Hi, we're bidding for a framework from a public training authority: arc welding robots for its colleges and the municipal vehicle workshops. Reckon on 300 a year. They want a six-axis arm on its own stand, with wire spool and feeder aboard. The tender scores upkeep by their own fitters almost as high as price. So wearing parts must be orderable from more than one source, and routine replacements must not mean opening a joint.

It carries 6 kg, torch included, centred up to 100 mm ahead of the flange and 50 mm off its axis. Reach is 1,438 mm to the wrist centre; speeds are 175, 175, 185, 330, 360 and 600°/s from base to flange. The base turns at least 145° each way. Repeatability is ±0.1 mm. It welds inside frames, so the 400 mm behind the wrist may be 260 mm wide at most, torch cable included. A main axis that runs away at full speed and load must be caught without breaking the arm. All up it stays under 280 kg, and the stand within 700 mm square. Expect grinding dust and spatter, 5 to 40 °C.

It must fit pedestals with four M16 on a 300 mm square; torch mounts with a 55 mm spigot, 45 mm recess and six M4 on 68 mm, with a hole for a 5 mm pin 15° from one of them; an air-cooled 350 A torch with 18 mm cable; 70 mm² welding cable with EN 60974-12 plugs, 60 % duty; 8 mm gas hose; 15 kg spools, 280 × 100 with 52 mm bore; and our 220 V cabinet, with a 16B power and a 10B signal plug. Aim for €8,000 build cost without cabinet and welding source. We have lathes, presses, laser and brake, a router, mills up to about 600 mm, welding, hobbing and hardening (no tooth grinding), a paint line and printers; moulders, forges, extruders and foundries are close by.

---

**What each axis must hold**

1. The reach is split into 150 mm from J1 to J2, 560 mm to J3, and a forearm 700 mm long whose roll axis lies 200 mm above J3: 150 + 560 + √(700² + 200²) = 1,438 mm. The 200 mm lets the wire run straight from feeder to torch, over the J3 drive.

2. I take 18 kg for the lower arm, 20 for the elbow, 5 for the feeder, 12 for the forearm and 4 for the wrist, all still to be weighed. Needed against rated torque:
 - J1: about 65 kg·m² at full stretch, without the motor's rotor. The 1,225 N·m peak gives at most 19 rad/s², so full speed takes at least 0.16 s.
 - J2: 9.81 × (18 × 0.28 + 20 × 0.66 + 5 × 0.42 + 12 × 1.05 + 4 × 1.37 + 6 × 1.54) ≈ 470 N·m, against 580.
 - J3: 9.81 × (12 × 0.49 + 4 × 0.81 + 6 × 0.98 + 20 × 0.1) ≈ 170 N·m, against 206.
 - J4 and J5, wrist bent square: 9.81 × (6 × 0.25 + 4 × 0.08) ≈ 18 N·m, against 74 and 25.
 - J6: 9.81 × 6 × 0.05 ≈ 3 N·m, against 11.

**Keeping the torch cable inside 260 mm**

3. An 18 mm cable beside the forearm, looped at eight diameters, would stand out 144 mm and break the width limit. It therefore runs through the arm: a 38 mm bore at J4, between two prongs, and a 36 mm bore at the flange.

4. The forearm is a fork, not a single prong. The J5 reducer fills the joint in one prong, and the J6 drive comes in on the same axis through the other. The cable keeps the middle.

5. The 150 W wrist motors are 122 mm long. Across the 126 mm gap at the wrist they would block the cable, so they lie in the forearm's bridge and drive by belt. J5 is 2:1 by belt and 50:1 by strain-wave unit. J6 has a 32 to 30 tooth belt, a mitre pair, 24 to 56 spur teeth and a 30:1 hollow unit, 65.6:1 in all. J4 uses a 28 to 48 tooth belt and a hollow 50:1 unit.

**Getting eleven lines through the turning base**

6. A motor on the J1 axis would close the way for the cables. It stands 108 mm beside it and drives an 85-tooth centre gear from 23 teeth, then a hollow 32.54:1 cycloidal reducer: 120:1. The lines fill 43 % of the 46 mm guide (sum of d², 916, over 46²). They have at least 0.92 m between clips, so 145° twists them by at most 158° a metre. At J1 they touch only acetal and a foam plug.

**Shoulder and elbow without a balancer**

7. J2 and J3 have their motors on the axis, with 121:1 and 107.66:1 cycloidal reducers. The 750 W motor of J3 would give J2 only 2.39 × 121 × 0.8 = 231 N·m, so J2 gets 1.8 kW. J1 takes the same motor, which saves a spare. As 580 N·m covers the 470, there is no spring balancer.

8. The spool hangs on the turret. On the elbow its 15.7 kg would add 86 N·m to J2 and leave hardly any reserve. The feeder sits behind the elbow, in line with J4, on a phenolic block that insulates it.

**Catching a runaway axis**

9. J2 and J3 carry steel blocks that meet polyurethane buffers 2° past the soft limits. Block, buffer and lug have radial flanks, so they meet flat. I estimate 219 and 62 J, and forces of 24 and 18 kN, still to be tested.

10. At 165° each way J1 would have only 30° left for its stop, too little for such buffers. Its travel is therefore the 145° asked for, which leaves 70° for rib, stop and buffers. A 25 mm mild steel pin in a rubber sleeve meets a rib at about 166°. The pin starts to bend at 25³/6 × 235 / 39 ≈ 16 kN, and resists more as it hardens; it is meant to give before the castings do. The estimated 303 J over its 612 N·m plastic moment would bend it by up to half a radian; if the drive still pushes, with 6 × 21 / 8 × 120 × 0.8 ≈ 1,512 N·m at its 21 A peak and so 1,512 × 39 / 133 ≈ 443 at the pin's root, by 303 / (612 − 443) ≈ 1.8, and it could slip past the rib. To replace it, turret and base must be parted. Buffers must therefore take its place in the 70°. These must take 303 J against J2's 219, so whether large enough ones fit there must still be drawn.

**Iron below, aluminium above**

11. Base and turret are ductile iron: stiff, cheap, and close to the J1 axis. The links beyond J2 are A356-T6. Iron would weigh about 2.6 times as much, and each kilogram at the elbow costs J2 5.5 N·m. At J2's 1,500 N·m peak the lower arm, with about 100 cm³ section modulus, sees 15 N/mm², but its stop's 24 kN × 123 mm ≈ 2,950 N·m gives 30, and more with rotors and push. Whether its 9 mm wall is enough, above all at the windows, must be worked out with the new buffers.

12. At 300 a year, sand patterns pay and die-casting tools do not. Welded links would need many fitted plates and stress relief. The stand is simple enough to weld from tube and plate.

**Dust, current and the fitters**

13. The forearm's belt rooms have gasketed covers; the J4 belt has only a plain steel plate, with a narrow gap round the cable sleeve. O-rings lie inside the screw circles of the three large reducers, and lip seals close the J1 and J6 tubes. On each motor from J1 to J4 the plugs differ in thread, so power and encoder cannot be swapped. The battery has a plate of its own. The welding lug and power terminals lie bare behind it, so a label on it has the fitter press the stop, switch off the welding source and pull the power and welding plugs first. Nothing above 24 V is then left there, and the signal plug, which stays in, keeps the encoders fed. Power and signal trunks run inside the lower arm, gripped at both windows. Welding cable and gas hose climb outside it, where they are easy to reach.

**Making**

- Castings: about 3 mm stock on machined faces of the main links, draft mostly 1.2 to 5°. The lower arm is over 700 mm long, so its reducer seats are cut on the router, both in one set-up.
- J1 gears and wrist spurs: 16MnCr5, hobbed and case-hardened. We cannot grind teeth, so 0.12 and 0.08 mm backlash is allowed.
- Other shafts, tube, flange and J3 motor plate: turned C45.
- Other plates and brackets: laser-cut S235, bent where needed.
- Cable bushes: turned acetal. Spool guard: thermoformed PETG.
- Bought: motors with brake and absolute encoder, reducers, mitre gears, bearings, belts, pulleys, seals, connectors, feeder and torch.

**Assembly**

1. Weld the stand, face and drill its top, round the edge of its opening for the cables' sake, paint it and press in its pins.
2. Build the J1 gearing into the upturned turret; lower that onto the base; bolt the carrier from below.
3. Add cable tube, clips, sockets and panels; bolt the base to the stand; screw the lid under the stand's opening.
4. Fit the J1 and J2 drives and the lower arm.
5. Build the elbow with J3, J4 and junction box, and bolt it on.
6. Fit forearm, wrist, J5 reducer, bevel train, J6 reducer and flange.
7. Fit wrist motors, tension belts, lay the leads, close the covers.
8. Add torch, feeder and spool; grease, zero and run in.

**Check against the brief**

- Payload 6 kg: static torque met on estimated masses. The radial and tilting ratings of the reducers' main bearings must still be confirmed, above all at J2, whose stop puts about 24 kN on its bearing, and well over that with the rotors and the drive's push.
- Reach: met, 1,438 mm.
- Speed: met; for J1 to J5 the motors allow 200, 198, 279, 350 and 420°/s. J5 also turns J6's motor, so with J5 at full speed a 30-tooth pulley on that motor would leave J6 595°/s, 1 % short. The 32-tooth one leaves it (42,000 × 32 / 30 − 360) / 70 = 635°/s, at 11 N·m instead of 12.
- Base turn: met, 145° each way.
- Repeatability: to be tested. On reversal the J1 mesh alone gives 0.12 / 85 / 32.54 × 1,438 = 0.06 mm at full reach.
- Width behind the wrist: met, 230 mm over the covers.
- Runaway: missed. J1 sacrifices its pin and may still not hold. My energies leave out the motors' rotors, their push and gravity. While J2's buffer gives 38 % of its 22°, or 0.146 rad, the push alone adds 1,500 × 0.146 ≈ 219 J, as much again; at J3 it adds 612 × 0.067 ≈ 41 J to the 62. All buffers, and the blocks and castings that take their force, must be sized with all three, and then tested.
- Mass: to be weighed; estimate 244 kg (arm 150, stand 62, welding gear 32).
- Stand: met, 590 × 630 mm over the feet.
- Pedestal, torch mount, spool, cable, gas and cabinet interfaces: met, with four 18 mm holes on a 300 mm square; 55 mm spigot, 45 mm recess, six M4 on 68 mm and a 5 mm pin at 15°; 51 mm spool hub; 400 A socket for 70 mm²; 8 mm union; connectors for the 16B and 10B plugs, whose poles must still be compared with the cabinet's. The sleeved welding cable's heat at 350 A, 60 % duty and 40 °C is still to be calculated.
- Several sources: met for seals, belts, battery and the separate bearings; missed for the reducers and the main bearings inside them, which are tied to their makers' sizes. Not shown for contact tips, nozzle, feed rolls and torch cable: we must choose a torch and feeder that take a second maker's. To the buyer: may these have one source each if we stock exchange units?
- Replacement without opening a joint: met for belts, battery, tips, nozzle and feed rolls, all outside the joints. Whether the torch cable's ends pass beside the leads in the 38 and 36 mm bores must be checked. For the J4 belt, the torch cable must first be unplugged behind the elbow, and five leads in the junction box. Missed for seals, bearings and the J1 stop pin. To the buyer: may seals, bearings and J1's coming buffers wait for an overhaul? On a closed stand the robot would have to be lifted to reach the cables under the base's deck, so the stand's top has a 240 mm opening under their three clips, with a lid screwed on from below; on other pedestals the robot must still be lifted. To the buyer: can those have such an opening?
- Dust, spatter and temperature: to be tested, above all at the J4 belt, whose plate first needs a gasket and a seal round the sleeve, as is the torch cable's life in its bow between the prongs, once its bend at J5's 130° is compared with its maker's limit.
- €8,000: not costed; castings, motors and reducers must be priced before we bid. Sand castings, unground teeth, one motor for two axes and no balancer serve it.

The model below doesn't yet have J1's new stop, nor the buffers of J2 and J3 sized anew with what holds them, nor the J4 plate's seals. All must be in it before I release it.

design.py (build123d, millimetres) builds the pieces and their assembly, and ends with product, the parts list, where each made piece names the folder of its shop programs. Its other words: bodies: what moves as one, the first standing still; joins: how the copies of a body hold; joints: a tree, each at 0 in the pose drawn; couples: gears, screws, belts and cables; cables: drawn only; order: each copy with the way it comes from, and how far; show: about six seconds of the product at work; stands: false if it is held, hung or bolted down; mounted: what a wall, door or bench holds; yearly: how many are made in a year; spec: the ratings, loads, sizes and flows of such a product; drives: what moves each axis; tools: tool points with their payload; unit: two parts of one bought reducer or screw. Part 1 of 6:

FILE: design.py
"""Six-axis hollow-wrist arc welding robot, 6 kg, 1,438 mm, on its stand, with spool, feeder and torch."""

import functools
import math
from bisect import bisect
from itertools import accumulate
from types import SimpleNamespace as Sizes

from build123d import *


def ring(circle, count, start=0.0, at=(0, 0)):
    """Evenly spaced spots on a bolt circle."""
    turns = [math.radians(start + 360 * k / count) for k in range(count)]
    return [(at[0] + circle / 2 * math.cos(t), at[1] + circle / 2 * math.sin(t)) for t in turns]


def grid(us, vs):
    return [(u, v) for u in us for v in vs]


def box(u0, u1, v0, v1, radius=0):
    """The corners of a rectangle, as (u, v, radius)."""
    return [(u0, v0, radius), (u1, v0, radius), (u1, v1, radius), (u0, v1, radius)]


def moved(spots, u, v):
    return [(s[0] + u, s[1] + v, *s[2:]) for s in spots]


def flipped(spots):
    """The same spots, seen from the other side."""
    return [(u, -v) for u, v in spots]


def belt_centres(belt):
    """The distance between the pulleys at which an endless belt is taut."""
    free = belt.pitch * (belt.teeth - (belt.driver + belt.driven) / 2)
    step = belt.pitch * (belt.driven - belt.driver) / (2 * math.pi)
    return (free + math.sqrt(free**2 - 8 * step**2)) / 4


# ---- Axes. In each link's frame x points forward, z up, and y to the spool's side.
STAND_H = 360
SHOULDER = (150, 415)  # J2 on the turret
ARM_L = 560  # J2 to J3
ROLL_Z = 200  # J4 above J3
FOREARM_L = 700  # J3 to the wrist centre, along J4
POSE = {"J1": -87, "J2": -18, "J3": 33, "J4": 10, "J5": 48, "J6": 0}
TRAVEL = {"J1": (-145, 145), "J2": (-75, 135), "J3": (-170, 83), "J4": (-180, 180), "J5": (-130, 130), "J6": (-360, 360)}
# Each axis is zeroed at a pair of glued-on labels, which are left off. They need only find the motor's turn: within it the encoder is absolute, even with a flat battery

# ---- Screws and fits
PITCH = {3: 0.5, 4: 0.7, 5: 0.8, 6: 1, 8: 1.25, 10: 1.5, 12: 1.75, 16: 2}
CLEAR = {3: 3.4, 4: 4.5, 5: 5.5, 6: 6.6, 8: 9, 10: 11, 12: 13.5, 16: 18}
HEAD = {3: 5.5, 4: 7, 5: 8.5, 6: 10, 8: 13, 10: 16, 12: 18}
SINK = {4: 8, 6: 11, 8: 14.5, 10: 17}
STOCK = 3  # machining stock on the castings
DRAFT = 1.5
LEAD = 0.6  # lead-in of seats and spigots
SLIP = 0.04  # a spigot is this much under its bore
TIGHT, SNUG = 0.01, 0.005  # interference in the large bearings' inner rings (k5), and in the seats of the 698 (M6)
EASE = 0.008  # the ground J6 shafts are this much under size (g5), and slide through their bearings by hand
FLOAT = 0.02  # a sliding outer ring is this much under its seat
SHANK = {4: 5, 6: 8, 8: 10, 10: 12}  # diameter of a locating pin, and how deep it is pressed into its casting
PIN_HOLE = Sizes(reamed=1, drilled=1.5)  # the reamer goes so much deeper than that, and the drill than the reamer
# A pin beside a spigot or another pin is a diamond pin, its lands square to the line between the two: it clocks the joint, and gives 0.1 each way along that line.
# Its head is larger than its shank, and is shut in between the casting's face and the floor of the blind hole that it enters
DIAMOND = Sizes(head={4: 5, 6: 8, 8: 10, 10: 12}, land=0.2, waist=0.9, nose=2, room=0.5)  # lands and waist in diameters of the head; room over its nose
KEY, KEY_SEAT = Sizes(side=3, long=8), {3: 1.8, 5: 3, 6: 3.5}  # DIN 6885: the loose key of the wrist's shafts, and the depth of each width's seat
RUBBER = 0.3  # a seal's rubber case is this much over its bore
GLAND = Sizes(wide=2.7, deep=1.55)  # groove for an O-ring of 2 mm cord
HARD_WASHER = {8: (8.4, 15, 1.6), 12: (13, 20, 2)}  # ISO 7092, under the carrier screws on the aluminium arm
PLUG = Sizes(m=10, pitch=1, length=8)  # DIN 906 grease plugs

# ---- Servo motors: flange, pilot, bolt circle and shaft are those of the 130, 80, 60 and 40 frames
MOTOR_130 = Sizes(side=130, flange=12, body=160, cap=76, length=218, pilot=110, rise=5, circle=145, m=8, shaft=22, out=57, key=6, tap=8, seal=113)
MOTOR_80 = Sizes(side=80, flange=8, body=118, cap=74, length=160, pilot=70, rise=3, circle=90, m=5, shaft=19, out=35, key=6, tap=6, seal=72)
MOTOR_60 = Sizes(side=60, flange=7, body=128, cap=56, length=158, pilot=50, rise=3, circle=70, m=4, shaft=14, out=30, key=5, tap=5)
MOTOR_40 = Sizes(side=40, flange=5, body=98, cap=38, length=122, pilot=30, rise=2.5, circle=46, m=4, shaft=8, out=25, key=3, tap=0)
COLLAR = 2  # the shaft's collar stands this far out of the pilot
# Power, brake and encoder sockets differ in their threads, so that no plug fits another's socket
BIG_SOCKET, BRAKE_SOCKET = Sizes(m=27, pitch=1.5, high=16), Sizes(m=22, pitch=1.5, high=14)
MOTOR_SOCKET, SMALL_SOCKET = Sizes(m=17, pitch=1, high=10), Sizes(m=14, pitch=1, high=10)
SOCKETS_130 = [(BIG_SOCKET, 65, -66), (BRAKE_SOCKET, 65, -135), (SMALL_SOCKET, 38, -198)]  # power, brake, encoder: height and place
SOCKETS_80 = [(MOTOR_SOCKET, 40, -96), (SMALL_SOCKET, 37, -142)]  # power with brake, encoder
SOCKETS_60 = [(MOTOR_SOCKET, 30, -114), (SMALL_SOCKET, 28, -143)]

# ---- Reducers, from the seat of the case toward the output: back spigot, flange, nose, output
J1_UNIT = Sizes(back=(182, -14), flange=(222, 0, 24), nose=(182, 46), out=(160, -8, 54), bore=57, seal=104, m=10, spots=ring(204, 8, 22.5), out_m=10, out_spots=ring(125, 9, 20),
                pin=(8, ring(204, 1, 90)), out_pin=(8, ring(125, 1)))
J2_UNIT = Sizes(back=(160, -18), flange=(190, 0, 24), nose=(160, 50), out=(136, -12, 58), bore=25, seal=50, m=8, spots=ring(175, 16, 11.25), out_m=12,
                out_spots=[s for turn in (-25, 0, 25) for s in ring(104, 3, 90 + turn)], pin=(6, ring(175, 1)), out_pin=(10, ring(104, 1, -90)))
J3_UNIT = Sizes(back=(113, -14), flange=(133, 0, 20), nose=(113, 43), out=(94, -9, 51), bore=23, seal=44, m=5, spots=ring(123, 16, 11.25), out_m=8,
                out_spots=[s for turn in (-27, 0, 27) for s in ring(72, 3, 90 + turn)], pin=(4, ring(123, 1)), out_pin=(6, ring(72, 1, -90)))
J4_UNIT = Sizes(back=(115, -32), flange=(142, 0, 11), nose=(115, 19), out=(97, 2, 25), bore=53, m=5, spots=ring(130, 12, 15), out_m=5, out_spots=ring(74, 12, 15),
                pin=(4, ring(130, 1)), out_pin=(4, ring(74, 1)))
J5_UNIT = Sizes(back=(66, -15), flange=(93, -9, 0), nose=(72, 22), out=(54, 6, 25), bore=11, m=4, spots=ring(82, 8, 22.5), out_m=5, out_spots=ring(32, 6, 30),
                pin=(4, ring(82, 1)), out_pin=(4, ring(32, 1)))
J6_UNIT = Sizes(back=(88, -8), flange=(114, 0, 28), nose=(98, 35), out=(84, 18, 38), bore=48, seal=56, m=4, spots=ring(99, 8, 22.5), out_m=4, out_spots=ring(68, 6, 30),
                pin=(4, ring(99, 1, 180)), out_pin=(4, ring(68, 1, 15)))
J1_INPUT = Sizes(d=70, tip=10, flange=110, face=-27, thick=11, pilot=0, sunk=0, m=5, spots=ring(96, 6))
J4_INPUT = Sizes(d=52, bore=46, flange=84, face=-40, thick=7, pilot=56, recess=2.2, sunk=0, m=4, spots=ring(72, 6))
J5_INPUT = Sizes(d=10, end=-37)
J6_INPUT = Sizes(d=47, bore=41, flange=56, face=-15, thick=6.8, pilot=52, recess=1.5, sunk=1.5, m=3, spots=ring(47, 6))
J6_SINK, J6_PILOT = 12, 54  # seat of the case screws; recess in the output
PILOT_DEPTH = 4
RATIO = {"J1": 32.54, "J2": 121, "J3": 107.66, "J4": 50, "J5": 50, "J6": 30}

# ---- Belts (HTD 5M and 3M, 9 wide) and ball bearings (bore, outside, width).
J4_BELT = Sizes(pitch=5, teeth=84, driver=28, driven=48)
J5_BELT = Sizes(pitch=3, teeth=260, driver=20, driven=40)
J6_BELT = Sizes(pitch=3, teeth=230, driver=32, driven=30)
BELT_W, PULLEY_HUB, PULLEY_FACE, PULLEY_RIM = 9, 8, 10.4, 1
PULLEY_MID = PULLEY_HUB + PULLEY_RIM + PULLEY_FACE / 2
B6814, B6811, B6806, B698 = (70, 90, 10), (55, 72, 9), (30, 42, 7), (8, 19, 6)
SMALL_JOURNAL, SMALL_SEAT = B698[0] - EASE, B698[1] - SNUG
J1_WAVE, J4_WAVE, J5_WAVE = (84, 89.5, 2), (66.5, 71.5, 2), (38, 41.6, 1.5)  # wave springs behind the sliding rings of the 6814, the 6811 and the 6806, as fitted
J1_SEAL, J6_SEAL, BEVEL_SEAL, END_CAP = (55, 72, 8), (40, 52, 7), (8, 16, 7), (47, 4)
GASKET = Sizes(thick=1.5, fitted=1.2, corner=13, band=12)  # under the junction box, the belt covers and the base's panels

# ---- Stand
TOP = Sizes(x=250, y=270, thick=19, stock=1)  # plate 20, faced and drilled after welding
LEG = Sizes(side=70, wall=4, r=6, inset=15)
RAIL = Sizes(wide=50, high=70, wall=3, r=5, vent=6)
FOOT = Sizes(thick=12, inner=50, outer=95, anchor=68, hole=18)
HATCH = Sizes(at=(-30, -15), d=240, edge=4, lid=268, thick=2, spots=ring(254, 6))  # under the clips of the base's deck; its upper edge is rounded for the cables
LEG_X, LEG_Y = TOP.x - LEG.inset - LEG.side / 2, TOP.y - LEG.inset - LEG.side / 2

# ---- Base
BASE = Sizes(r=168, high=125, wall=8, deck=(52, 62), hub=88, lug=22, seat=74)
BASE_BOLTS = grid((-150, 150), (-150, 150))
BASE_JACKS = grid((-130, 130), (-150, 150))
BASE_LUG = [(62, 128, 0), (128, 62, 0), (190, 124, 24), (190, 190, 32), (124, 190, 24)]
BASE_RIM = Sizes(top=29, recess=[(102, 157, 8), (157, 102, 8), (183, 128, 17), (183, 183, 25), (128, 183, 17)])  # round the bolt of each foot
BASE_DOWEL, BASE_PIN = (10, [(174, 138)]), (10, [(-174, -138)])  # a dowel and a diamond pin bring the robot back to its place on the stand
HOOD = Sizes(back=-240, wall=9, half=116, high=122, windows=[box(-100, -32, 17, 105, 9), box(-20, 94, 17, 105, 9)], thick=5, lintel=(-221, 107))  # a bar backs the panels' seam
PANELS = {"connector": box(-26.3, 109, 3, 119, 3), "battery": box(-109, -26.7, 3, 119, 3)}  # the battery is changed with only the signal plug in, which feeds the encoders; the label on its plate that says so is left off
PANEL_SCREWS = {"connector": grid((-19, 102), (9, 113)), "battery": grid((-102, -34), (9, 113))}
PANEL_Z = 61
# Bulkhead housings of size 16B for power and 10B for signals; their levers lie on the outer sides
POWER_IN = Sizes(at=(72, PANEL_Z), flange=(43, 113, 4), cut=(35, 86), holes=grid((-16, 16), (-51.5, 51.5)), turn=0, pins=(4, 9, 7.5))
SIGNAL_IN = Sizes(at=(8, PANEL_Z), flange=(43, 93, 4), cut=(35, 60), holes=grid((-16, 16), (-41.5, 41.5)), turn=180, pins=(6, 7, 4.5))
HOOD_SIDE, WELD_SOCKET, GAS_INLET = -111, (-200, 88), (-200, 44)  # on spot faces in the hood's side, with room for the hand that twists the plug
# EN 60974-12 panel socket for the 13 mm pin of a 50 to 70 mm2 plug: two insulating bushes clamp the wall, in a plain hole with a notch
SOCKET = Sizes(hole=30, notch=(6, 18), wall=7, bush=40, high=16, back=10, brass=22, pin=13, deep=21, m=12, stud=36, nut=(18, 6))
CABLE_LUG = Sizes(palm=24, thick=4, barrel=17, reach=42, slope=55)  # on the socket's stud, pointing forward and down
GAS_UNION = Sizes(m=16, pitch=1, flats=19, body=15, high=16, inside=20, hose=8, grip=15)  # bulkhead push-in union
BASE_CLIPS = Sizes(level=44, boss=8, spots=[(-84, -109), (-126, -25), (-101, 46)], headings=(-28, -45, 35))  # under the deck: hoses, trunks, motor cables
J1_DRAIN = Sizes(sump=98, floor=71, riser=6, x=10, z=64, seat=-153, end=-44, rib=14)  # from a sump under the J1 reducer's bore, through a rib, to a plug in the wall
WELL_DRAIN = (-30, 67)  # what runs down from the tray leaves through the wall
BOARD = Sizes(at=(-50, PANEL_Z), wide=32, long=64, thick=1.6, holes=grid((-12, 12), (-28, 28)), lift=10)
BATTERY = Sizes(at=(-83, PANEL_Z), wide=31, long=58, holes=[(0, -24), (0, 24)])
EARTH = Sizes(at=(8, 68), face=-171, boss=9)  # a bare spot face behind the connector plate
TERMINAL = Sizes(hole=6.4, ring=12, thick=1, neck=13, barrel=5.6, crimp=6.2, sleeve=6.7, reach=26.5)  # M6 crimp ring
TUBE = Sizes(d=55, bore=50, flange=84, thick=6, top=203, spots=ring(71, 4, 45))
# The harness touches only acetal at J1: a liner in the tube, and a guide that turns with the turret, each with a bell mouth
GUIDE = Sizes(bore=46, bell=7, mouth=61, collar=2, high=21, plug=12, tight=0.08)
BARB = Sizes(d=50.8, tip=49.6, long=3, lead=2, recess=51, deep=3.5)  # round the liner's top; it snaps into a recess in the tube, and holds when cold has loosened the fit

# ---- Stops, just past the soft limits. Stretched, at top speed and with 6 kg, the arm brings 303 J to J1, 219 J to J2 and 62 J to J3
# J2, J3: block, buffer and lug have radial flanks, so that they meet flat. The block is let into a pocket whose walls take the blow.
# The buffers (polyurethane, 95 Shore A, 60 MPa) of 50 and 20 cm3 give 38 and 32 %, at 24 and 18 kN
STOP = Sizes(long=40, high=35, sunk=5, holes=[(-10, 0), (10, 0)], m=10, sink=13, thread=20, drill=24, overrun=2, stock=3)  # overrun and the lugs' stock are degrees
STOP_POCKET = Sizes(long=46, ease=0.4, r=4.2)
PAD = Sizes(top=-76, high=26)  # across y
J2_STOP = Sizes(r=123, block=14, pad=22, wide=40)  # block and pad: the degrees that they fill
J3_STOP = Sizes(r=101, block=16, pad=12, wide=36)
# J1's pin meets its rib 21 degrees past the soft limit. The pin's sleeve takes a slow overrun
STOP_PIN = Sizes(r=133, d=25, tip=80, seat=162, end=178, m=12, boss=180, tommy=(6, 87), sleeve=(40, 30))
J1_LUG = Sizes(inner=114, angle=10, top=98, foot=26, step=76)  # a rib with radial flanks, on a foot that ties it to hub and wall

# ---- Turret
DISC = Sizes(r=190, low=128, high=156, floor=(150, 160), skirt=8)
TRAY_PLAN = [(170, 0, 30), (158, 72, 14), (74, 166, 8), (-44, 156, 8), (-125, 120, 8), (-234, 104, 8), (-248, 0, 30), (-244, -44, 14), (-205, -98, 14), (-60, -150, 30), (70, -150, 30), (158, -72, 20)]
TRAY_SIDE = [(-270, 146, 0), (200, 146, 0), (200, 214, 0), (-56, 214, 40), (-122, 260, 20), (-270, 260, 0)]
TRAY_WALL, TRAY_ROOF = 7, 206
TRAY_DRAINS = [(-110, -92), (-110, 92), (2, -130)]
TRAY_LID = Sizes(seat=256, thick=2, front=-128, boss=8, spots=[(-140, 107), (-224, 94), (-232, -40), (-140, -110)])  # over the tray's rear, round the J1 motor
PILLAR = [(152, 36, 166, -92, 138, 2.4, 0), (200, 38, 172, -84, 124, 2.5, 0), (250, 46, 182, -60, 80, 2.8, 0), (300, 58, 194, -30, 34, 3.3, 0), (335, 68, 204, -21, 19, 3.6, 0), (370, 84, 208, -18, 16, 4, 0)]
PILLAR_WALL, PILLAR_SETBACK = 8, 6  # the head of its core stands back from the leaning front
DOME = Sizes(r=102, top=196, roof=184, boss=52, lip=62, high=211)
J1_MOTOR_FACE = 212
J1_GEARS = Sizes(module=2, pinion=23, wheel=85, low=153, wide=18, backlash=0.12)
PINION_WASHER = (8.4, 30, 5)
J1_MOTOR_AT = (-J1_GEARS.module * (J1_GEARS.pinion + J1_GEARS.wheel) / 2, 0)
SHOULDER_BOSS = Sizes(r=103, seat=-26, face=22, throat=96)
J2_LUG = Sizes(inner=99.5, outer=(148, 148, 131, 114), angle=30, root=18)  # each tapers away behind its buffer
MOTOR_PAD = MOTOR_130.side / 2 + 2
SPOOL_PAD = Sizes(top=218, x=(-52, 30), y=114, thick=20, spots=grid((-36, 14), (124, 144)))
CLIP_PAD = Sizes(top=258, half=11, y=-120, thick=10, spots=[(-36, -132), (40, -132)], ear=box(-44, 48, 200, 254, 3))  # two, on an ear of the far wall: trunks, hoses
CLIP_POST = Sizes(at=(-16, 82), r=9, top=242)  # for the clip of the J1 and J2 cables
PINION_ROOM = Sizes(r=29, floor=145, head=136)  # its floor is machined, well above the O-ring of the J1 case
J1_FILL, J1_VENT = (30, 70), (22, 147)
J2_PORTS = moved([(-75, 0), (75, 0)], *SHOULDER)

# ---- Lower arm: rows along z, with the back and front edges
ARM = Sizes(near=-80, stops=-80 - STOP.sunk, sump=-92, mid=-104, far=-148, wall=9, pads=-152, screws=-102, draft=5)
ARM_ROWS = [(z, back, front, ARM.far, ARM.near, (8, 4), ARM.mid) for z, back, front in
            [(-100, -100, 100), (40, -105, 88), (85, -110, 54), (130, -114, 34), (200, -118, 22), (290, -119, 17), (385, -112, 24), (470, -98, 40), (520, -86, 64), (636, -76, 76)]]
ARM_HUBS = [(0, J2_UNIT, 85), (ARM_L, J3_UNIT, 62)]  # place, reducer, radius of the recess
ARM_WINDOWS, WINDOW_D, ARM_COVER = [(-46, 178), (-42, 402)], 54, Sizes(d=82, thick=2, spots=ring(68, 4, 45), hole=40.3)
TRUNK_GLAND = Sizes(m=40, pitch=1.5, flats=43, high=32, thread=8, nut=5, holes={14: -6, 10: 8})  # in each cover; each trunk's place in its insert
ARM_CLIPS = [(-66, 250), (-66, 330)]
ARM_EARTH, EARTH_CLIP_AT = (-88, 130), (-78, 80)  # a bare spot face for the arm's own earth wire, and the clip that keeps the flexing from its crimp
BRACE = Sizes(spots=[(-63, 511), (-40, 480)], face=22, seat=-87, m=10, thread=22, drill=26)  # two spot-faced threads for the transport brace, whose screw is kept in the first, sunk to pass the buffers

# ---- Elbow housing
ELBOW_BOSS = Sizes(r=74, seat=-33, face=22, throat=100)
NECK = [(-60, -10, 0), (-74, 34, 20), (-80, 87, 6), (5, 87, 4), (7, 113, 6), (44, 119, 0), (44, 170, 0), (204, 170, 0), (200, 128, 0), (178, 88, 30), (156, 42, 24), (112, 11, 40), (48, -46, 0)]
NECK_Y = (-30, 18)
NECK_POCKET = [(80, 30, 6), (112, 26, 10), (147, 50, 14), (168, 94, 20), (180, 117, 6), (48, 117, 8), (40, 76, 8)]
REAR_POCKET = Sizes(outline=box(-18, 8, 46, 76, 8), floor=-73)  # in the back of the rib under the feeder
J3_LUG = Sizes(inner=79.5, outer=(121, 121, 103, 95, 95, 103, 121, 121))  # both lugs, and the rib between them
BARREL = Sizes(r=73, inner=65, seat=222, web=(102, 114))
CASE = Sizes(back=34, wall=82, front=88, lobe=160, plate=3)
CASE_OUTLINE = [(-75, 122, 74), (26, 122, 44), (64, 155, 8), (CASE.lobe, 157, 10), (CASE.lobe, 243, 10), (68, 246, 6), (62, 284, 36), (-75, 284, 74)]
CASE_SCREWS = [*[ring(140, 6, 60, (0, ROLL_Z))[k] for k in range(5)], (153.5, ROLL_Z - 34), (153.5, ROLL_Z + 34)]
J4_MOTOR_AT = (belt_centres(J4_BELT), ROLL_Z)
J4_PULLEY_X = 77  # the hubs' front faces
CASE_PORTS = [(J4_PULLEY_X - PULLEY_HUB / 2, ROLL_Z + k) for k in (-20, 0, 20)]  # for the key of the pulleys, and a belt gauge
NUT_PLATE = Sizes(half=31, thick=6, hole=40)
J3_PLATE = Sizes(d=132, thick=12, spigot=10, sink=6.5, spots=ring(118, 6), ports=ring(91, 2, -90))
JUNCTION = Sizes(outline=box(42, 186, 88, 146, 9), seat=56, high=54, wall=4, pit=box(64, 164, 102, 132, 4), floor=28, spots=grid((50, 178), (96, 138)), sunk=24)
# Split grommets in the box's notches
ENTRY = Sizes(z=117, wide=24, deep=42, holes=[(-7, 28, 4), (-3.5, 21, 6), (3.5, 21, 5), (7, 28, 5), (-3.5, 35, 4), (0, 28, 5), (3.5, 35, 5)])  # at the rear
NOTCH = Sizes(wide=22, deep=20, j3=80, j4=117, holes=[(-4.5, 13, 8), (5.5, 13, 6)])  # for the leads of J3, below, and of J4, in front
TRUNK_BUSHES = [((117, 115), 18, 14), ((138, 115), 14, 10)]  # through the box's floor: place, hole, cable
BUSH_L, BUSH_SQUEEZE = 16, 0.5
BLOCK = Sizes(at=(114, 117), faces=(12, 38), wide=42, high=46, strap=24, flange=3, back=(-8, 10), holes=[(-57, 0), (57, 0)])  # its strap bridges the pit
LEAD_PLUG = Sizes(sunk=8, out=14, power=(10, 12), small=(8, 10))
LOW_ROW = GASKET.fitted + NOTCH.holes[0][1]
BLOCK_SOCKETS = {  # one for each lead, looking along the box toward its grommet: rear or front face, across, height, plug
    "J4 power": (1, -4.5, LOW_ROW, LEAD_PLUG.power), "J4 encoder": (1, 5.5, LOW_ROW, LEAD_PLUG.small),
    "J3 power": (0, -4.5, LOW_ROW, LEAD_PLUG.power), "J3 encoder": (0, -15, LOW_ROW, LEAD_PLUG.small),
    **{lead: (0, 15 - 10 * k, 27, LEAD_PLUG.small) for k, lead in enumerate(("switch", "feeder", "J5 power", "J5 encoder"))},
    **{lead: (0, 10 - 10 * k, 39, LEAD_PLUG.small) for k, lead in enumerate(("valve", "J6 power", "J6 encoder"))},
}
# The harness crosses the lower arm's plane on this bracket, ahead of J3 and above it, where the arm never comes
CROSSING = Sizes(x=(98, 146), seat=-3, reach=-178, low=70, top=101, thick=5, r=5, spots=[(108, 79), (136, 79)], trunk_clip=(105, -168), hose_clip=(139, -168))
FEEDER_SEAT = Sizes(top=84, spots=grid((-66, -38), (-17, 5)))
LIFT_EYE = Sizes(at=(138, 0), seat=290, r=18, m=12, thread=25, inside=253)  # flat seat and thread for a DIN 580 M12 eye bolt (340 kg; collar 30, shank 20.5), which is taken out for work
J4_SHAFT = Sizes(back=54, body=60, flange=6)
SLEEVE = Sizes(d=44, bore=38, flange=62, thick=3, back=24)

# ---- Forearm: the side view of a prong, and the keel under it, in rows along x
PRONG = [(260, 13, 12), (464, 9, 220), (638, -25, 60), (682, -58, 50), (758, -58, 57), (758, 58, 57), (656, 58, 90), (473, 107, 160), (327, 110, 40), (256, 77, 12)]
FORK = Sizes(gap=63, floor=72, seat=70, rim=92, wall=6, bridge=462, roof=44, plate=80)
KEEL = [(x, low, high, -half, half, 2.5, 0) for x, low, high, half in
        [(250, -48, 58, 70), (278, -52, 70, 84), (335, -40, 84, 89), (420, -30, 84, 89), (510, -31, 74, 89), (600, -39, 54, 87), (668, -46, 40, 76)]]
ROOT = Sizes(r=76, back=225, skirt=144, seat=262, bore=50)
WRIST_MOTOR_Z = 71
LEAD_CLIP_AT, CLIP_SPACER = (280, -14), (5.3, 10, 17)  # under the roof of the fork
ROOF_GROMMET = Sizes(at=(306, 0), d=30, lip=36, thick=2, holes=grid((-3.5, 3.5), (-3.5, 3.5)), lead=5)  # it closes the leads' way to the motors
J5_MOTOR_AT, J6_MOTOR_AT = [(FOREARM_L - math.sqrt(belt_centres(b) ** 2 - WRIST_MOTOR_Z**2), WRIST_MOTOR_Z) for b in (J5_BELT, J6_BELT)]
MOTOR_PLATE = Sizes(long=144, high=44, thick=4, off=25, slots=[(-64, -12), (-64, 12), (64, 0)], travel=5)
TUNNEL = Sizes(x=(J5_MOTOR_AT[0] + J6_MOTOR_AT[0]) / 2, long=106, high=46)
COVER = Sizes(high=22, wall=4, skirt=5, chamfer=9, seat=12, screws=8.5, inset=2, stock=2)
COVER_SPOTS = (10, 109, 196, 290, 369, 658, 736, 818, 909, 1038)  # along the rim, from its lower rear corner
PULLEY_Y = 88  # the hubs' inner faces

# ---- Wrist
WRIST = Sizes(r=58, back=58, seat=100, floor=68, far=(-58, -30), near=(20, 56), far_r=44, near_r=38, screws=-33)
SPURS = Sizes(module=1, pinion=24, wheel=56, wide=8, backlash=0.08)
SHAFT_Y = SPURS.module * (SPURS.pinion + SPURS.wheel) / 2
MITRE = Sizes(module=1.25, teeth=20, face=6, hub=18, back=21, screw=17.6, key=16)
SPACER = 5  # between a mitre gear and its bearing; ground to set the mesh
CAP_SEAT, NEAR_BORE = 21.5, 50  # the end cap's shoulder, and the bore that it comes in by
WRIST_FILL, WRIST_DRAIN, GREASE_WAY = (0, SHAFT_Y), (80, 0), (38, -16)  # grease goes in at the mitres, on to the spurs, and out
RETAINERS = [(SHAFT_Y - 6.4, k * 11.1) for k in (-1, 1)]
TRUNNION = Sizes(flange=70, thick=6, bearing=74, nose=28, end=94, seal=80, throat=14, spots=ring(61, 4, 45))
HOLDER_SCREWS = J5_UNIT.spots[::2]
FLANGE = Sizes(d=84, thick=12, spigot=55, rise=4, recess=45, bore=36, spots=ring(68, 6))  # tool face: 55 h7, 45 H7, six M4, and a diamond pin of 5, in the same hole as the one that clocks the flange
SENSOR = Sizes(d=96, long=66, nut=106, bend=160, radius=80, angle=20, tip=135, neck=20, seat=12)

# ---- Feeder and spool
BRACKET = Sizes(x=(-318, -4), y=(-44, 48), high=27, thick=5, r=5)
# The screws of bracket and feeder lie deep in counterbores, and hold in metal
INSULATOR = Sizes(x=(-278, -136), y=(-29, 34), top=116, below=grid((-266, -148), (-18, 23)), above=grid((-244, -170), (-18, 23)), sink=(13, 13), access=15)
WASHER_M6 = (6.4, 12, 1.6)
FEEDER = Sizes(x=-202, rolls=(-35, 35), levers=(-67, 67), inlet=-312, outlet=-52)
VALVE = Sizes(at=(-58, 26), holes=[(-30, 0), (30, 0)])
SPOOL = Sizes(at=(-70, 410), d=280, wide=100, barrel=144, bore=52, wire=250, y=204, pin=44.5)
GUARD = Sizes(d=380, deep=36, thick=3.1, lean=4, r=8, hole=13)  # drawn from 4 mm sheet
HOLDER = Sizes(thick=8, r=10, y=178, foot=(-50, 30, 112), spots=ring(44, 4, 45), tab=(-292, 276, 432, 506), conduit=(252, 482))
HOLDER_ARM = [(30, 262, 40), (-8, 444, 44), (-270, 506, 60)], [(-270, 432, 0), (-268, 398, 10), (-112, 346, 40), (-50, 272, 40)]  # its upper and lower edge
SPINDLE = Sizes(d=20, collar=62, hub=198, end=318, m=12, tip=338)
HUB = Sizes(flange=104, d=51, thread=48, pitch=2, end=317.6, seat=296)
DRAG = Sizes(washer=2, wire=2.5, outer=28, free=27)
THUMB_NUT = Sizes(d=44, high=8)  # it overlaps the hub's end, and keeps it on


# ---- Shapes and machined features

WAYS = {"+X": (1, 0, 0), "-X": (-1, 0, 0), "+Y": (0, 1, 0), "-Y": (0, -1, 0), "+Z": (0, 0, 1), "-Z": (0, 0, -1)}
UP = (Align.CENTER, Align.CENTER, Align.MIN)
DOWN = (Align.CENTER, Align.CENTER, Align.MAX)
UPRIGHT = Plane((0, 0, 0), x_dir=(0, 0, 1), z_dir=(0, 1, 0))  # rows that rise along z, parted across y


def point(axis, spot, level):
    """A spot lies on the two other axes, in their order; the level lies along the axis."""
    p = list(spot[:2])
    p.insert("XYZ".index(axis[-1]), level)
    return Vector(*p)


def on(side, spot=(0, 0), level=0, turn=0):
    """The place on a face that looks toward that side."""
    return Location(Plane(point(side, spot, level), x_dir=(0, 1, 0) if side[1] == "X" else (1, 0, 0), z_dir=WAYS[side])) * Rot(0, 0, turn)


def mitres(corners, inset):
    """An outline moved in by inset: for each corner its tip and radius, the ways in and out, and the angle between them."""
    pts = [Vector(c[0], c[1]) for c in corners]
    hand = math.copysign(1, sum(a.cross(b).Z for a, b in zip(pts, pts[1:] + pts[:1])))
    for k, corner in enumerate(corners):
        a, b = (pts[k] - pts[k - 1]).normalized(), (pts[(k + 1) % len(pts)] - pts[k]).normalized()
        turn = math.atan2(a.cross(b).Z, a.dot(b))
        tip = pts[k] + Vector(-a.Y - b.Y, a.X + b.X).normalized() * (hand * inset / math.cos(turn / 2))
        yield tip, max(corner[2] - inset * hand * math.copysign(1, turn), 1) if corner[2:] and corner[2] else 0, a, b, turn


def shrunk(corners, inset):
    return [(tip.X, tip.Y, r) for tip, r, *_ in mitres(corners, inset)]


def bends(corners, inset=0.0):
    """An outline moved in by inset: for each corner, where its arc starts, passes and ends."""
    arcs = []
    for tip, r, a, b, turn in mitres(corners, inset):
        run, left = r * math.tan(abs(turn) / 2), Vector(-a.Y - b.Y, a.X + b.X).normalized()
        arcs.append((tip - a * run, tip + left * math.copysign(r / math.cos(turn / 2) - r, turn), tip + b * run))
    return arcs


def rim(axis, corners, level, inset=0.0):
    arcs = [[point(axis, tuple(p), level) for p in arc] for arc in bends(corners, inset)]
    edges = []
    for arc, after in zip(arcs, arcs[1:] + arcs[:1]):
        if (arc[0] - arc[2]).length > 1e-6:
            edges.append(Edge.make_three_point_arc(*arc))
        edges.append(Edge.make_line(arc[2], after[0]))
    return Wire(edges)


def prism(axis, corners, start, end, inset=0.0):
    return Solid.extrude(Face(rim(axis, corners, start, inset)), point(axis, (0, 0), end - start))


def stepped(axis, corners, steps):
    """An outline lofted through (level, inset) steps."""
    return Solid.make_loft([rim(axis, corners, level, inset) for level, inset in steps], ruled=True)


def drafted(axis, corners, start, end, widest, inset=0.0, edge=0, angle=DRAFT):
    """A block that narrows both ways from its widest level; edge rounds the rims of its narrow ends."""
    levels = sorted({start, end, *([widest] if min(start, end) < widest < max(start, end) else [])})
    solid = stepped(axis, corners, [(v, inset + abs(v - widest) * math.tan(math.radians(angle))) for v in levels])
    if edge:
        groups = solid.edges().group_by(Axis((0, 0, 0), point(axis, (0, 0), 1)))
        solid = solid.fillet(edge, [e for group, level in ((groups[0], levels[0]), (groups[-1], levels[-1])) if level != widest for e in group])
    return solid


def revolved(axis, profile, at=(0, 0)):
    """A body of revolution from (radius, level, corner radius) points."""
    return Solid.revolve(Face(rim("Y", profile, 0)), 360, Axis.Z).moved(on("+" + axis, at))


def boss(axis, at, radius, root, end, edge=0, angle=2):
    """A round boss that narrows from its root to its end."""
    return revolved(axis, [(0, root), (radius + abs(end - root) * math.tan(math.radians(angle)), root), (radius, end, edge), (0, end)], at)


def barrel(axis, at, radius, start, end, edge=0, angle=DRAFT):
    """A round boss across the parting, which narrows both ways from it."""
    slope = math.tan(math.radians(angle))
    return revolved(axis, [(0, start), (radius - abs(start) * slope, start, edge), (radius, 0), (radius - abs(end) * slope, end, edge), (0, end)], at)


def radial(at, degrees, corners):
    """An outline whose first axis points away from a joint."""
    c, s = math.cos(math.radians(degrees)), math.sin(math.radians(degrees))
    return [(at[0] + u * c - v * s, at[1] + u * s + v * c, r) for u, v, r in corners]


def wedge(angle, inner, outer, radius=0):
    """An outline with square ends, and flanks that meet at the origin."""
    t = math.tan(math.radians(angle / 2))
    return [(inner, -inner * t, radius), (outer, -outer * t, radius), (outer, outer * t, radius), (inner, inner * t, radius)]


def lug(at, start, end, size):
    """The outline of a stop lug between two angles; its outer radii stand at even steps."""
    turns = [start + (end - start) * k / (len(size.outer) - 1) for k in range(len(size.outer))]
    return [(*ring(2 * r, 1, t, at)[0], 4) for r, t in [*zip(size.outer, turns), *[(size.inner, t) for t in turns[::-1]]]]


def buffer_seats(stop, ends):
    """From the block's angles at the soft limits, the lesser first: the angle of each buffer's seat, and the way in which the block runs into it."""
    return [(end + way * (STOP.overrun + stop.block / 2 + stop.pad), way) for end, way in zip(ends, (-1, 1))]


def seat_cuts(at, stop, seats):
    return [pocket("-Y", radial(at, degrees, box(stop.r - 32, stop.r + 35, 0, -18 * way, 8.2)), PAD.top - 1, PAD.top + PAD.high + 1) for degrees, way in seats]


def turned(profile, mode=Mode.ADD):
    """Revolves a lathe profile of (radius, z) points."""
    with BuildSketch(Plane.XZ) as half:
        Polygon(*profile, align=None)
    revolve(half.sketch, Axis.Z, mode=mode)


def facing(side, corners, level, stock=STOCK + 2):
    return Sizes(kind="facing", side=side, corners=corners, top=level + stock * sum(WAYS[side]), floor=level)


def pocket(side, corners, top, floor, through=False):
    return Sizes(kind="pocket", side=side, corners=corners, top=top, floor=floor, through=through)


def bore(side, at, d, top, floor, cored=0, fit=False, through=False):
    """A round seat; cored is the hole that is there already, and a fit has a lead-in."""
    return Sizes(kind="bore", side=side, spots=[at], d=d, top=top, floor=floor, cored=cored, fit=fit, through=through)


def lead_in(side, at, d, top):
    """The chamfer at the far mouth of a seat that is cut from the other side."""
    return Sizes(kind="lead", side=side, spots=[at], d=d, top=top, floor=top - 6 * sum(WAYS[side]), fit=True)


def back_face(side, at, d, level, neck):
    """A spot face behind a wall, cut through the bore neck."""
    return Sizes(kind="back", side=side, spots=[at], d=d, top=level, floor=level - 6 * sum(WAYS[side]), neck=neck)


def drilled(side, spots, d, top, floor, flat=False, ream=False):
    return Sizes(kind="drilled", side=side, spots=spots, d=d, top=top, floor=floor, drill=floor, flat=flat, ream=ream)


def dowelled(side, pin, top, at=(0, 0), flip=False, deeper=PIN_HOLE.drilled, head=False):
    """Blind reamed holes for a pin's shank, or for a diamond pin's head; pin = (the shank's diameter, spots)."""
    (d, spots), way = pin, sum(WAYS[side])
    cut = drilled(side, moved(flipped(spots) if flip else spots, *at), DIAMOND.head[d] if head else d, top, top - way * (SHANK[d] + PIN_HOLE.reamed), ream=True)
    cut.drill -= way * deeper
    return cut


def keyseat(d, level):
    """The seat of a loose key, on the +x side of a shaft."""
    return Sizes(kind="keyseat", side="+X", spots=[(0, level)], d=KEY.side, long=KEY.long, top=d / 2, floor=d / 2 - KEY_SEAT[KEY.side])


def tapped(side, spots, m, top, depth, drill=None, pitch=None):
    """Threads of a depth; drill is how deep the core hole goes, three pitches more if left out."""
    pitch, way = pitch or PITCH[m], sum(WAYS[side])
    return Sizes(kind="tapped", side=side, spots=spots, d=m, pitch=pitch, top=top, floor=top - way * depth, drill=top - way * (drill or depth + 3 * pitch))


def through(side, spots, m, top, thick, pitch=None):
    return tapped(side, spots, m, top, thick, thick, pitch)


def machine(cuts):
    """Takes the machined features out of the part that is being built."""
    for cut in cuts:
        if cut.kind in ("facing", "pocket"):
            add(prism(cut.side, cut.corners, cut.top, cut.floor), mode=Mode.SUBTRACT)
            continue
        if cut.kind == "keyseat":
            with BuildSketch(Plane(on(cut.side, cut.spots[0], cut.top))) as seat:
                SlotOverall(cut.long, cut.d, rotation=90)
            extrude(seat.sketch, cut.floor - cut.top, mode=Mode.SUBTRACT)
            continue
        with Locations(*[on(cut.side, spot, cut.top) for spot in cut.spots]):
            if cut.kind != "lead":
                Cylinder(cut.d / 2, abs(cut.top - cut.floor), align=DOWN, mode=Mode.SUBTRACT)
            if cut.kind in ("tapped", "drilled") and cut.drill != cut.floor:
                Cylinder((cut.d - (cut.pitch if cut.kind == "tapped" else 0.2)) / 2, abs(cut.top - cut.drill), align=DOWN, mode=Mode.SUBTRACT)
            if cut.kind in ("bore", "lead") and cut.fit:
                Cone(cut.d / 2, cut.d / 2 + LEAD, LEAD, align=DOWN, mode=Mode.SUBTRACT)


def hexagon(flats, start, end, mode=Mode.ADD):
    with BuildSketch(Plane.XY.offset(start)) as nut:
        RegularPolygon(flats / 2, 6, major_radius=False)
    extrude(nut.sketch, end - start, mode=mode)


def spur_teeth(gears, teeth, turn=0.0):
    """The outline of a 20 degree involute gear, with a tooth on the x axis."""
    pitch = gears.module * teeth / 2
    base, tip, root = pitch * math.cos(math.radians(20)), pitch + gears.module, pitch - 1.25 * gears.module
    involute = lambda r: math.tan(math.acos(min(base / r, 1))) - math.acos(min(base / r, 1))
    half = lambda r: (math.pi * gears.module - gears.backlash) / (4 * pitch) + involute(pitch) - involute(r)
    at = lambda r, t: Vector(r * math.cos(t), r * math.sin(t))
    foot, edges = max(base, root), []
    for k in range(teeth):
        t, after = math.radians(turn) + 2 * math.pi * k / teeth, 2 * math.pi / teeth
        edges += [Edge.make_three_point_arc(*[at(r, t + s * half(r)) for r in (foot, pitch, tip)]) for s in (-1, 1)]
        edges += [Edge.make_line(at(root, t + s * half(foot)), at(foot, t + s * half(foot))) for s in (-1, 1) if foot > root]
        edges.append(Edge.make_three_point_arc(at(tip, t - half(tip)), at(tip, t), at(tip, t + half(tip))))
        edges.append(Edge.make_three_point_arc(at(root, t + half(foot)), at(root, t + after / 2), at(root, t + after - half(foot))))
    return Face(Wire(edges))


def hob(gears, teeth, start, end):
    """Cuts the tooth gaps into the blank that is being built."""
    gaps = Face(Wire.make_circle(gears.module * (teeth / 2 + 2))) - spur_teeth(gears, teeth)
    add(Solid.extrude(gaps.face(), (0, 0, end - start)).moved(Pos(0, 0, start)), mode=Mode.SUBTRACT)


def section(x, y0, y1, z0, z1, n, mid, slope, side):
    """The outline across X at x: y0 to y1 wide at height mid, z0 to z1 high. n: 2 an ellipse, 3 full, 6 nearly square; (above, below) if they differ. Both halves lean in from mid by slope, the draft."""
    y, half, edges = (y0 + y1) / 2, (y1 - y0) / 2, []
    for high, power in zip((z1 - mid, z0 - mid), n if isinstance(n, tuple) else (n, n)):
        if abs(high) < 1e-6:
            edges.append(Edge.make_line((x, y1, mid), (x, y0, mid)))
            continue
        lean = min(slope * abs(high), 0.6 * half)
        turns = [k * math.pi / 400 for k in range(401)]
        rise = [abs(math.sin(t)) ** (2 / power) if 0 < k < 400 else 0 for k, t in enumerate(turns)]
        fine = [Vector(x, y + (half - lean * r) * math.copysign(abs(math.cos(t)) ** (2 / power), math.cos(t)), mid + high * r) for t, r in zip(turns, rise)]
        run = [0, *accumulate((b - a).length for a, b in zip(fine, fine[1:]))]
        spots = [(bisect(run, s := run[-1] * k / 12) - 1, s) for k in range(1, 12)]
        points = [fine[0], *(fine[i] + (fine[i + 1] - fine[i]) * ((s - run[i]) / (run[i + 1] - run[i])) for i, s in spots), fine[-1]]
        ways = [Vector(0, -lean, way * high).normalized() * (run[-1] / 12) for way in (1, -1)]
        edges.append(Edge.make_spline(points, ways, parameters=list(range(13)), scale=False))
    return Wire([edges[side < 0], Edge.make_line((x, y0, mid), (x, y1, mid))] if side else edges)


def rounded(s, depth, how):
    """Rows that close the end s over depth: a "dome", a barrel about "y" or "z" (which narrows at its tip, for draft), or "flat" with an edge of that radius."""
    x, y0, y1, z0, z1, n, mid = s
    y, out = (y0 + y1) / 2, []
    for f in (0.12, 0.2, 0.3, 0.4, 0.5, 0.6, 0.7, 0.8, 0.87, 0.93, 0.97, 0.99, 1):
        fy, fz = {"dome": (f, f), "y": (1, f), "z": (f, 1 - (1 - f) ** 4 * 1.3), "flat": (1, 1)}[how]
        edge = abs(depth) * (1 - f) * (how == "flat")
        out.append((x + depth * (1 - math.sqrt(1 - f * f)), y + (y0 - y) * fy + edge, y + (y1 - y) * fy - edge, mid + (z0 - mid) * fz + edge, mid + (z1 - mid) * fz - edge, n, mid))
    return out


def even(rows):
    """Rows at even steps, on curves that pass through the given ones and never overshoot them: a loft through uneven sections bulges."""
    flat = [(*r[:5], *(r[5] if isinstance(r[5], tuple) else (r[5], r[5])), r[6]) for r in rows]
    steps = [math.hypot(b[0] - a[0], max(abs(v - u) for u, v in zip(a[1:5], b[1:5]))) for a, b in zip(flat, flat[1:])]
    rates = [[(v - u) / h for u, v in zip(a, b)] for a, b, h in zip(flat, flat[1:], steps)]
    slopes = [rates[0], *([2 * p * q / (p + q) if p * q > 0 else 0 for p, q in zip(a, b)] for a, b in zip(rates, rates[1:])), rates[-1]]
    out, count = [], min(max(round(sum(steps) / 15), 20), 40)
    for i in range(count):
        s, k = i * sum(steps) / (count - 1), 0
        while k < len(steps) - 1 and s > steps[k]:
            s, k = s - steps[k], k + 1
        t, h = s / steps[k], steps[k]
        r = [(1 + 2 * t) * (1 - t) ** 2 * a + t * (1 - t) ** 2 * h * p + t * t * (3 - 2 * t) * b + t * t * (t - 1) * h * q for a, b, p, q in zip(flat[k], flat[k + 1], slopes[k], slopes[k + 1])]
        out.append((*r[:5], (r[5], r[6]), r[7]))
    return out


def laid(rows, wall, start, end, past):
    rows = [(*r[:5], r[5] if len(r) > 5 else 2.5, r[6] if len(r) > 6 else (r[3] + r[4]) / 2) for r in rows]
    if wall:
        slope = lambda k, i: (rows[min(k + 1, len(rows) - 1)][i] - rows[max(k - 1, 0)][i]) / (rows[min(k + 1, len(rows) - 1)][0] - rows[max(k - 1, 0)][0])
        rows = [(r[0], *(r[i] + wall * math.hypot(1, slope(k, i)) * (1 if i % 2 else -1) for i in range(1, 5)), *r[5:]) for k, r in enumerate(rows)]
    for way, how in ((1, start), (-1, end)):
        first, rest = (rows[0], rows[1:]) if way > 0 else (rows[-1], rows[-2::-1])
        first = (first[0] + way * (wall if how else -past * bool(wall)), *first[1:])
        rows = ((rounded(first, way * max(how[0] - wall, 1), how[1]) if how else [first]) + rest)[::way]
    return even(rows)


def body(rows, wall=0.0, start=None, end=None, side=0, past=1.0, draft=1.5, at=Plane.XY):
    """A smooth solid along X through rows (x, y0, y1, z0, z1, n, mid); n and mid may be left off; mid = z0 (a flat bottom) is for solid bodies with square or dome ends only.
    start, end: (depth, "dome", "y", "z" or "flat") closes that end inside the first or last x, round or with an edge radius, and the next row lies further in than depth; None cuts it square and leaves it open.
    With wall: the room inside, which runs past an open end. side: 1 or -1 gives only what lies above or below mid; a room then reaches 1 past it, so that a half shell is the one less the other. at: where X, Y and Z lie."""
    rows = [(*r[:6], r[6] - side * bool(wall)) for r in laid(rows, wall, start, end, past)]
    near = [(rows[max(k - 1, 0)], rows[min(k + 1, len(rows) - 1)]) for k in range(len(rows))]
    steep = [min(math.hypot(1, max(abs(b[1] - a[1]), abs(b[2] - a[2])) / (b[0] - a[0])), 4) for a, b in near]
    return Solid.make_loft([at * section(*r, math.tan(math.radians(draft)) * s, side) for r, s in zip(rows, steep)])


# ---- Base: ductile iron, parted at its foot; a core forms the room under the deck and the hood

BASE_INNER = BASE.r - BASE.wall - 3
HOOD_SCREWS = PANEL_SCREWS["connector"] + PANEL_SCREWS["battery"]
HOOD_PLAN = box(HOOD.back - STOCK - 2, -100, -HOOD.half, HOOD.half, 16)
HOOD_ROOM = box(HOOD.back + HOOD.wall, -109, HOOD.wall - HOOD.half, HOOD.half - HOOD.wall, 7)


@functools.cache
def base_skin():
    low, high, hub = -STOCK, BASE.high + STOCK, BASE.seat + PILOT_DEPTH + STOCK
    with BuildPart() as skin:
        add(revolved("Z", [(0, low), (BASE.r, low), (BASE.r - (high - low) * math.tan(math.radians(DRAFT)), high), (0, high)]))
        for sx, sy in grid((-1, 1), (-1, 1)):
            foot, recess = [[(sx * x, sy * y, r) for x, y, r in corners] for corners in (BASE_LUG, BASE_RIM.recess)]
            add(drafted("Z", foot, low, BASE_RIM.top, low, edge=2.5, angle=3))
            add(drafted("Z", recess, BASE_RIM.top + 1, BASE.lug + 2, BASE_RIM.top + 1, edge=3, angle=5), mode=Mode.SUBTRACT)
        add(drafted("Z", HOOD_PLAN, low, HOOD.high, low, edge=5))
        add(revolved("Z", [(0, hub), (BASE.hub, hub, 3), (BASE.hub + 8, BASE.deck[1], 6), (BASE_INNER - 1.5, BASE.deck[1], 6), (BASE_INNER + 0.5, high), (0, high)]), mode=Mode.SUBTRACT)
        for angle, inner, top in ((J1_LUG.foot, BASE.hub - 4, J1_LUG.step), (J1_LUG.angle, J1_LUG.inner, J1_LUG.top)):
            add(drafted("Z", radial((0, 0), 180, wedge(angle, inner, BASE_INNER + 3, 3)), BASE.deck[1] - 2, top, BASE.deck[1] - 2, angle=1.2))
        add(drafted("Z", box(J1_DRAIN.x - J1_DRAIN.rib, J1_DRAIN.x + J1_DRAIN.rib, -BASE_INNER - 3, 4 - BASE.hub, 2), BASE.deck[1] - 2, J1_DRAIN.z + 13, BASE.deck[1] - 2))
    return skin.part


@functools.cache
def base_room():
    low, deck = -STOCK, BASE.deck[0]
    with BuildPart() as room:
        add(drafted("Z", HOOD_ROOM, low, HOOD.high - BASE.wall, low, edge=3))
        add(boss("Z", (0, 0), BASE.r - 1, BASE.high + STOCK, deck, angle=DRAFT), mode=Mode.SUBTRACT)
        add(drafted("Z", box(HOOD.back, HOOD.lintel[0], -HOOD.half, HOOD.half), HOOD.high, HOOD.lintel[1], HOOD.lintel[1], angle=-DRAFT), mode=Mode.SUBTRACT)  # it takes the upper screws of the panels
        add(boss("X", EARTH.at, EARTH.boss, -BASE.r + 6, EARTH.face - STOCK, edge=1.5), mode=Mode.SUBTRACT)
        add(boss("Y", WELD_SOCKET, SOCKET.bush / 2, HOOD_SIDE, HOOD_SIDE + SOCKET.wall + 2), mode=Mode.SUBTRACT)
        add(revolved("Z", [(0, low), (BASE_INNER + 2, low), (BASE_INNER, deck, 8), (BASE.hub, deck, 4), (BASE.hub - 6, deck - STOCK, 4), (0, deck - STOCK)]))
        add(boss("Z", (0, 0), TUBE.d / 2 - STOCK - 2, deck - STOCK - 1, BASE.seat + PILOT_DEPTH + STOCK))
        for at in BASE_CLIPS.spots:
            add(boss("Z", at, BASE_CLIPS.boss, deck + 1, BASE_CLIPS.level - STOCK, edge=1.5), mode=Mode.SUBTRACT)
    return room.part


DECK_HOLES = through("-Z", ring(244, 4, 45), PLUG.m, BASE.deck[0], BASE.deck[1] - BASE.deck[0], PLUG.pitch)  # they hold the casting on the mill, and are plugged
DRAIN_WAY = tapped("-Y", [(J1_DRAIN.x, J1_DRAIN.z)], PLUG.m, J1_DRAIN.seat, 11, drill=J1_DRAIN.end - J1_DRAIN.seat + J1_DRAIN.riser / 2 + 1, pitch=PLUG.pitch)

BASE_CUTS = [
    facing("-Z", box(-260, 205, -205, 205), 0),
    bore("-Z", (0, 0), 2 * BASE.hub - 24, BASE.deck[0] - STOCK - 1, BASE.deck[0], cored=44),
    bore("-Z", (0, 0), TUBE.d + 2 * GLAND.deep, BASE.deck[0], BASE.deck[0] + GLAND.wide, cored=44, fit=True),
    drilled("-Z", J1_UNIT.out_spots, CLEAR[10], BASE.deck[0], BASE.seat + 8),
    drilled("-Z", BASE_BOLTS, CLEAR[16], 0, BASE.lug + 2),
    tapped("-Z", TUBE.spots, 5, BASE.deck[0], 12),
    through("-Z", BASE_JACKS, 10, 0, BASE.lug + 2),
    dowelled("-Z", BASE_DOWEL, 0),
    dowelled("-Z", BASE_PIN, 0, head=True),
    drilled("-Z", BASE_CLIPS.spots, 2 * BASE_CLIPS.boss + 4, BASE_CLIPS.level - STOCK - 1, BASE_CLIPS.level, flat=True),
    tapped("-Z", BASE_CLIPS.spots, 5, BASE_CLIPS.level, 11),
    bore("+Z", (0, 0), 2 * BASE.r + 4, BASE.high + STOCK + 1, BASE.high, cored=300),
    bore("+Z", (0, 0), 2 * BASE.hub + 10, BASE.seat + PILOT_DEPTH + STOCK + 1, BASE.seat + PILOT_DEPTH, cored=44),
    bore("+Z", (0, 0), J1_UNIT.out[0], BASE.seat + PILOT_DEPTH, BASE.seat, cored=44, fit=True),
    bore("+Z", (0, 0), J1_DRAIN.sump, BASE.seat, J1_DRAIN.floor, cored=44),
    bore("+Z", (0, 0), TUBE.d, J1_DRAIN.floor, BASE.deck[0], cored=44, fit=True, through=True),
    drilled("+Z", BASE_BOLTS, 34, BASE.lug + 3, BASE.lug, flat=True),
    drilled("+Z", [(J1_DRAIN.x, J1_DRAIN.end)], J1_DRAIN.riser, J1_DRAIN.floor, J1_DRAIN.z),
    dowelled("+Z", J1_UNIT.out_pin, BASE.seat),
    facing("-X", box(-125, 125, -8, 125), HOOD.back, stock=7),
    *[pocket("-X", window, HOOD.back, HOOD.back + HOOD.wall + 4, through=True) for window in HOOD.windows],
    through("-X", [at for at in HOOD_SCREWS if at[1] < PANEL_Z], 5, HOOD.back, HOOD.wall + 3),
    tapped("-X", [at for at in HOOD_SCREWS if at[1] > PANEL_Z], 5, HOOD.back, HOOD.wall + 3),
    drilled("-X", [EARTH.at], 2 * EARTH.boss + 4, EARTH.face - STOCK - 1, EARTH.face, flat=True),
    tapped("-X", [EARTH.at], 6, EARTH.face, 12),
    bore("-Y", WELD_SOCKET, SOCKET.bush + 2, -HOOD.half, HOOD_SIDE),
    bore("-Y", WELD_SOCKET, SOCKET.hole, HOOD_SIDE, HOOD_SIDE + SOCKET.wall + 3, through=True),
    pocket("-Y", moved(box(-SOCKET.notch[0] / 2, SOCKET.notch[0] / 2, 10, SOCKET.notch[1], 2.2), *WELD_SOCKET), HOOD_SIDE, HOOD_SIDE + SOCKET.wall + 3, through=True),
    back_face("-Y", WELD_SOCKET, SOCKET.bush + 2, HOOD_SIDE + SOCKET.wall, SOCKET.hole),
    drilled("-Y", [GAS_INLET], GAS_UNION.flats + 6, -HOOD.half, HOOD_SIDE, flat=True),
    through("-Y", [GAS_INLET], GAS_UNION.m, HOOD_SIDE, HOOD.wall, GAS_UNION.pitch),
    drilled("-Y", DRAIN_WAY.spots, 16, -BASE.r, J1_DRAIN.seat, flat=True),
    drilled("-Y", [WELL_DRAIN], 9, -BASE.r, 12 - BASE_INNER),
]


def make_base():
    with BuildPart() as base:
        add(base_skin())
        add(base_room(), mode=Mode.SUBTRACT)
        machine([DECK_HOLES, *BASE_CUTS, DRAIN_WAY])
    return base.part


# ---- Turret: ductile iron, parted across y; one core for the tray, the pillar and the underside

J2_SEATS = buffer_seats(J2_STOP, [90 - end for end in TRAVEL["J2"][::-1]])


def tray_room():
    """The tray is open behind the pillar, and roofed beside it."""
    side = [(-300, 100, 0), (200, 100, 0), (200, TRAY_ROOF, 0), (60, TRAY_ROOF, 0), (60, 300, 0), (-300, 300, 0)]
    return prism("Z", TRAY_PLAN, DISC.floor[1], 320, inset=TRAY_WALL) & drafted("Y", side, -200, 200, 0, angle=1.2)


@functools.cache
def turret_skin():
    low, at = DISC.low - STOCK, SHOULDER_BOSS
    with BuildPart() as skin:
        add(revolved("Z", [(0, low), (DISC.r, low), (DISC.r, DISC.high, 4), (DISC.r - 60, DISC.high + 8), (0, DISC.high + 8)]))
        add(prism("Z", TRAY_PLAN, 130, 280) & drafted("Y", TRAY_SIDE, -180, 180, 0, angle=1.2))
        add(body(PILLAR, at=UPRIGHT))
        add(barrel("Y", SHOULDER, at.r, at.seat - STOCK, at.face + STOCK, edge=3))
        for degrees, way in J2_SEATS:
            start = degrees - way * STOP.stock
            add(drafted("Y", lug(SHOULDER, start, start + way * J2_LUG.angle, J2_LUG), PAD.top, J2_LUG.root, 0))
        add(prism("Z", TRAY_PLAN, 130, 280) & drafted("Y", CLIP_PAD.ear, CLIP_PAD.y, -170, CLIP_PAD.y, angle=1.2))
        add(ledges())
        add(boss("Y", SHOULDER, J2_UNIT.back[0] / 2 - STOCK - 1, at.seat - STOCK - 1, at.seat - J2_UNIT.back[1] - 1, edge=3), mode=Mode.SUBTRACT)
        for end in (at.seat, at.face + STOCK + 1):
            add(boss("Y", SHOULDER, at.throat / 2, end, 0), mode=Mode.SUBTRACT)
        add(motor_pad())
        add(clip_post())
    return skin.part


def ledges():
    """The pads that stand in from the tray's wall, for the spool bracket and the clips."""
    pads = [(SPOOL_PAD.x, SPOOL_PAD), *[((x - CLIP_PAD.half, x + CLIP_PAD.half), CLIP_PAD) for x, _ in CLIP_PAD.spots]]
    return [drafted("Y", box(*ends, pad.top - pad.thick, pad.top + STOCK + 1, 2), pad.y, math.copysign(170, pad.y), pad.y, angle=1.2) & prism("Z", TRAY_PLAN, 150, 280, inset=1) for ends, pad in pads]


def clip_post():
    return boss("Z", CLIP_POST.at, CLIP_POST.r, DOME.top - 2, CLIP_POST.top + STOCK, edge=1.5)


def motor_pad():
    return prism("Z", moved(box(-MOTOR_PAD, MOTOR_PAD, -MOTOR_PAD, MOTOR_PAD, 10), *J1_MOTOR_AT), J1_MOTOR_FACE - 23, J1_MOTOR_FACE + STOCK)
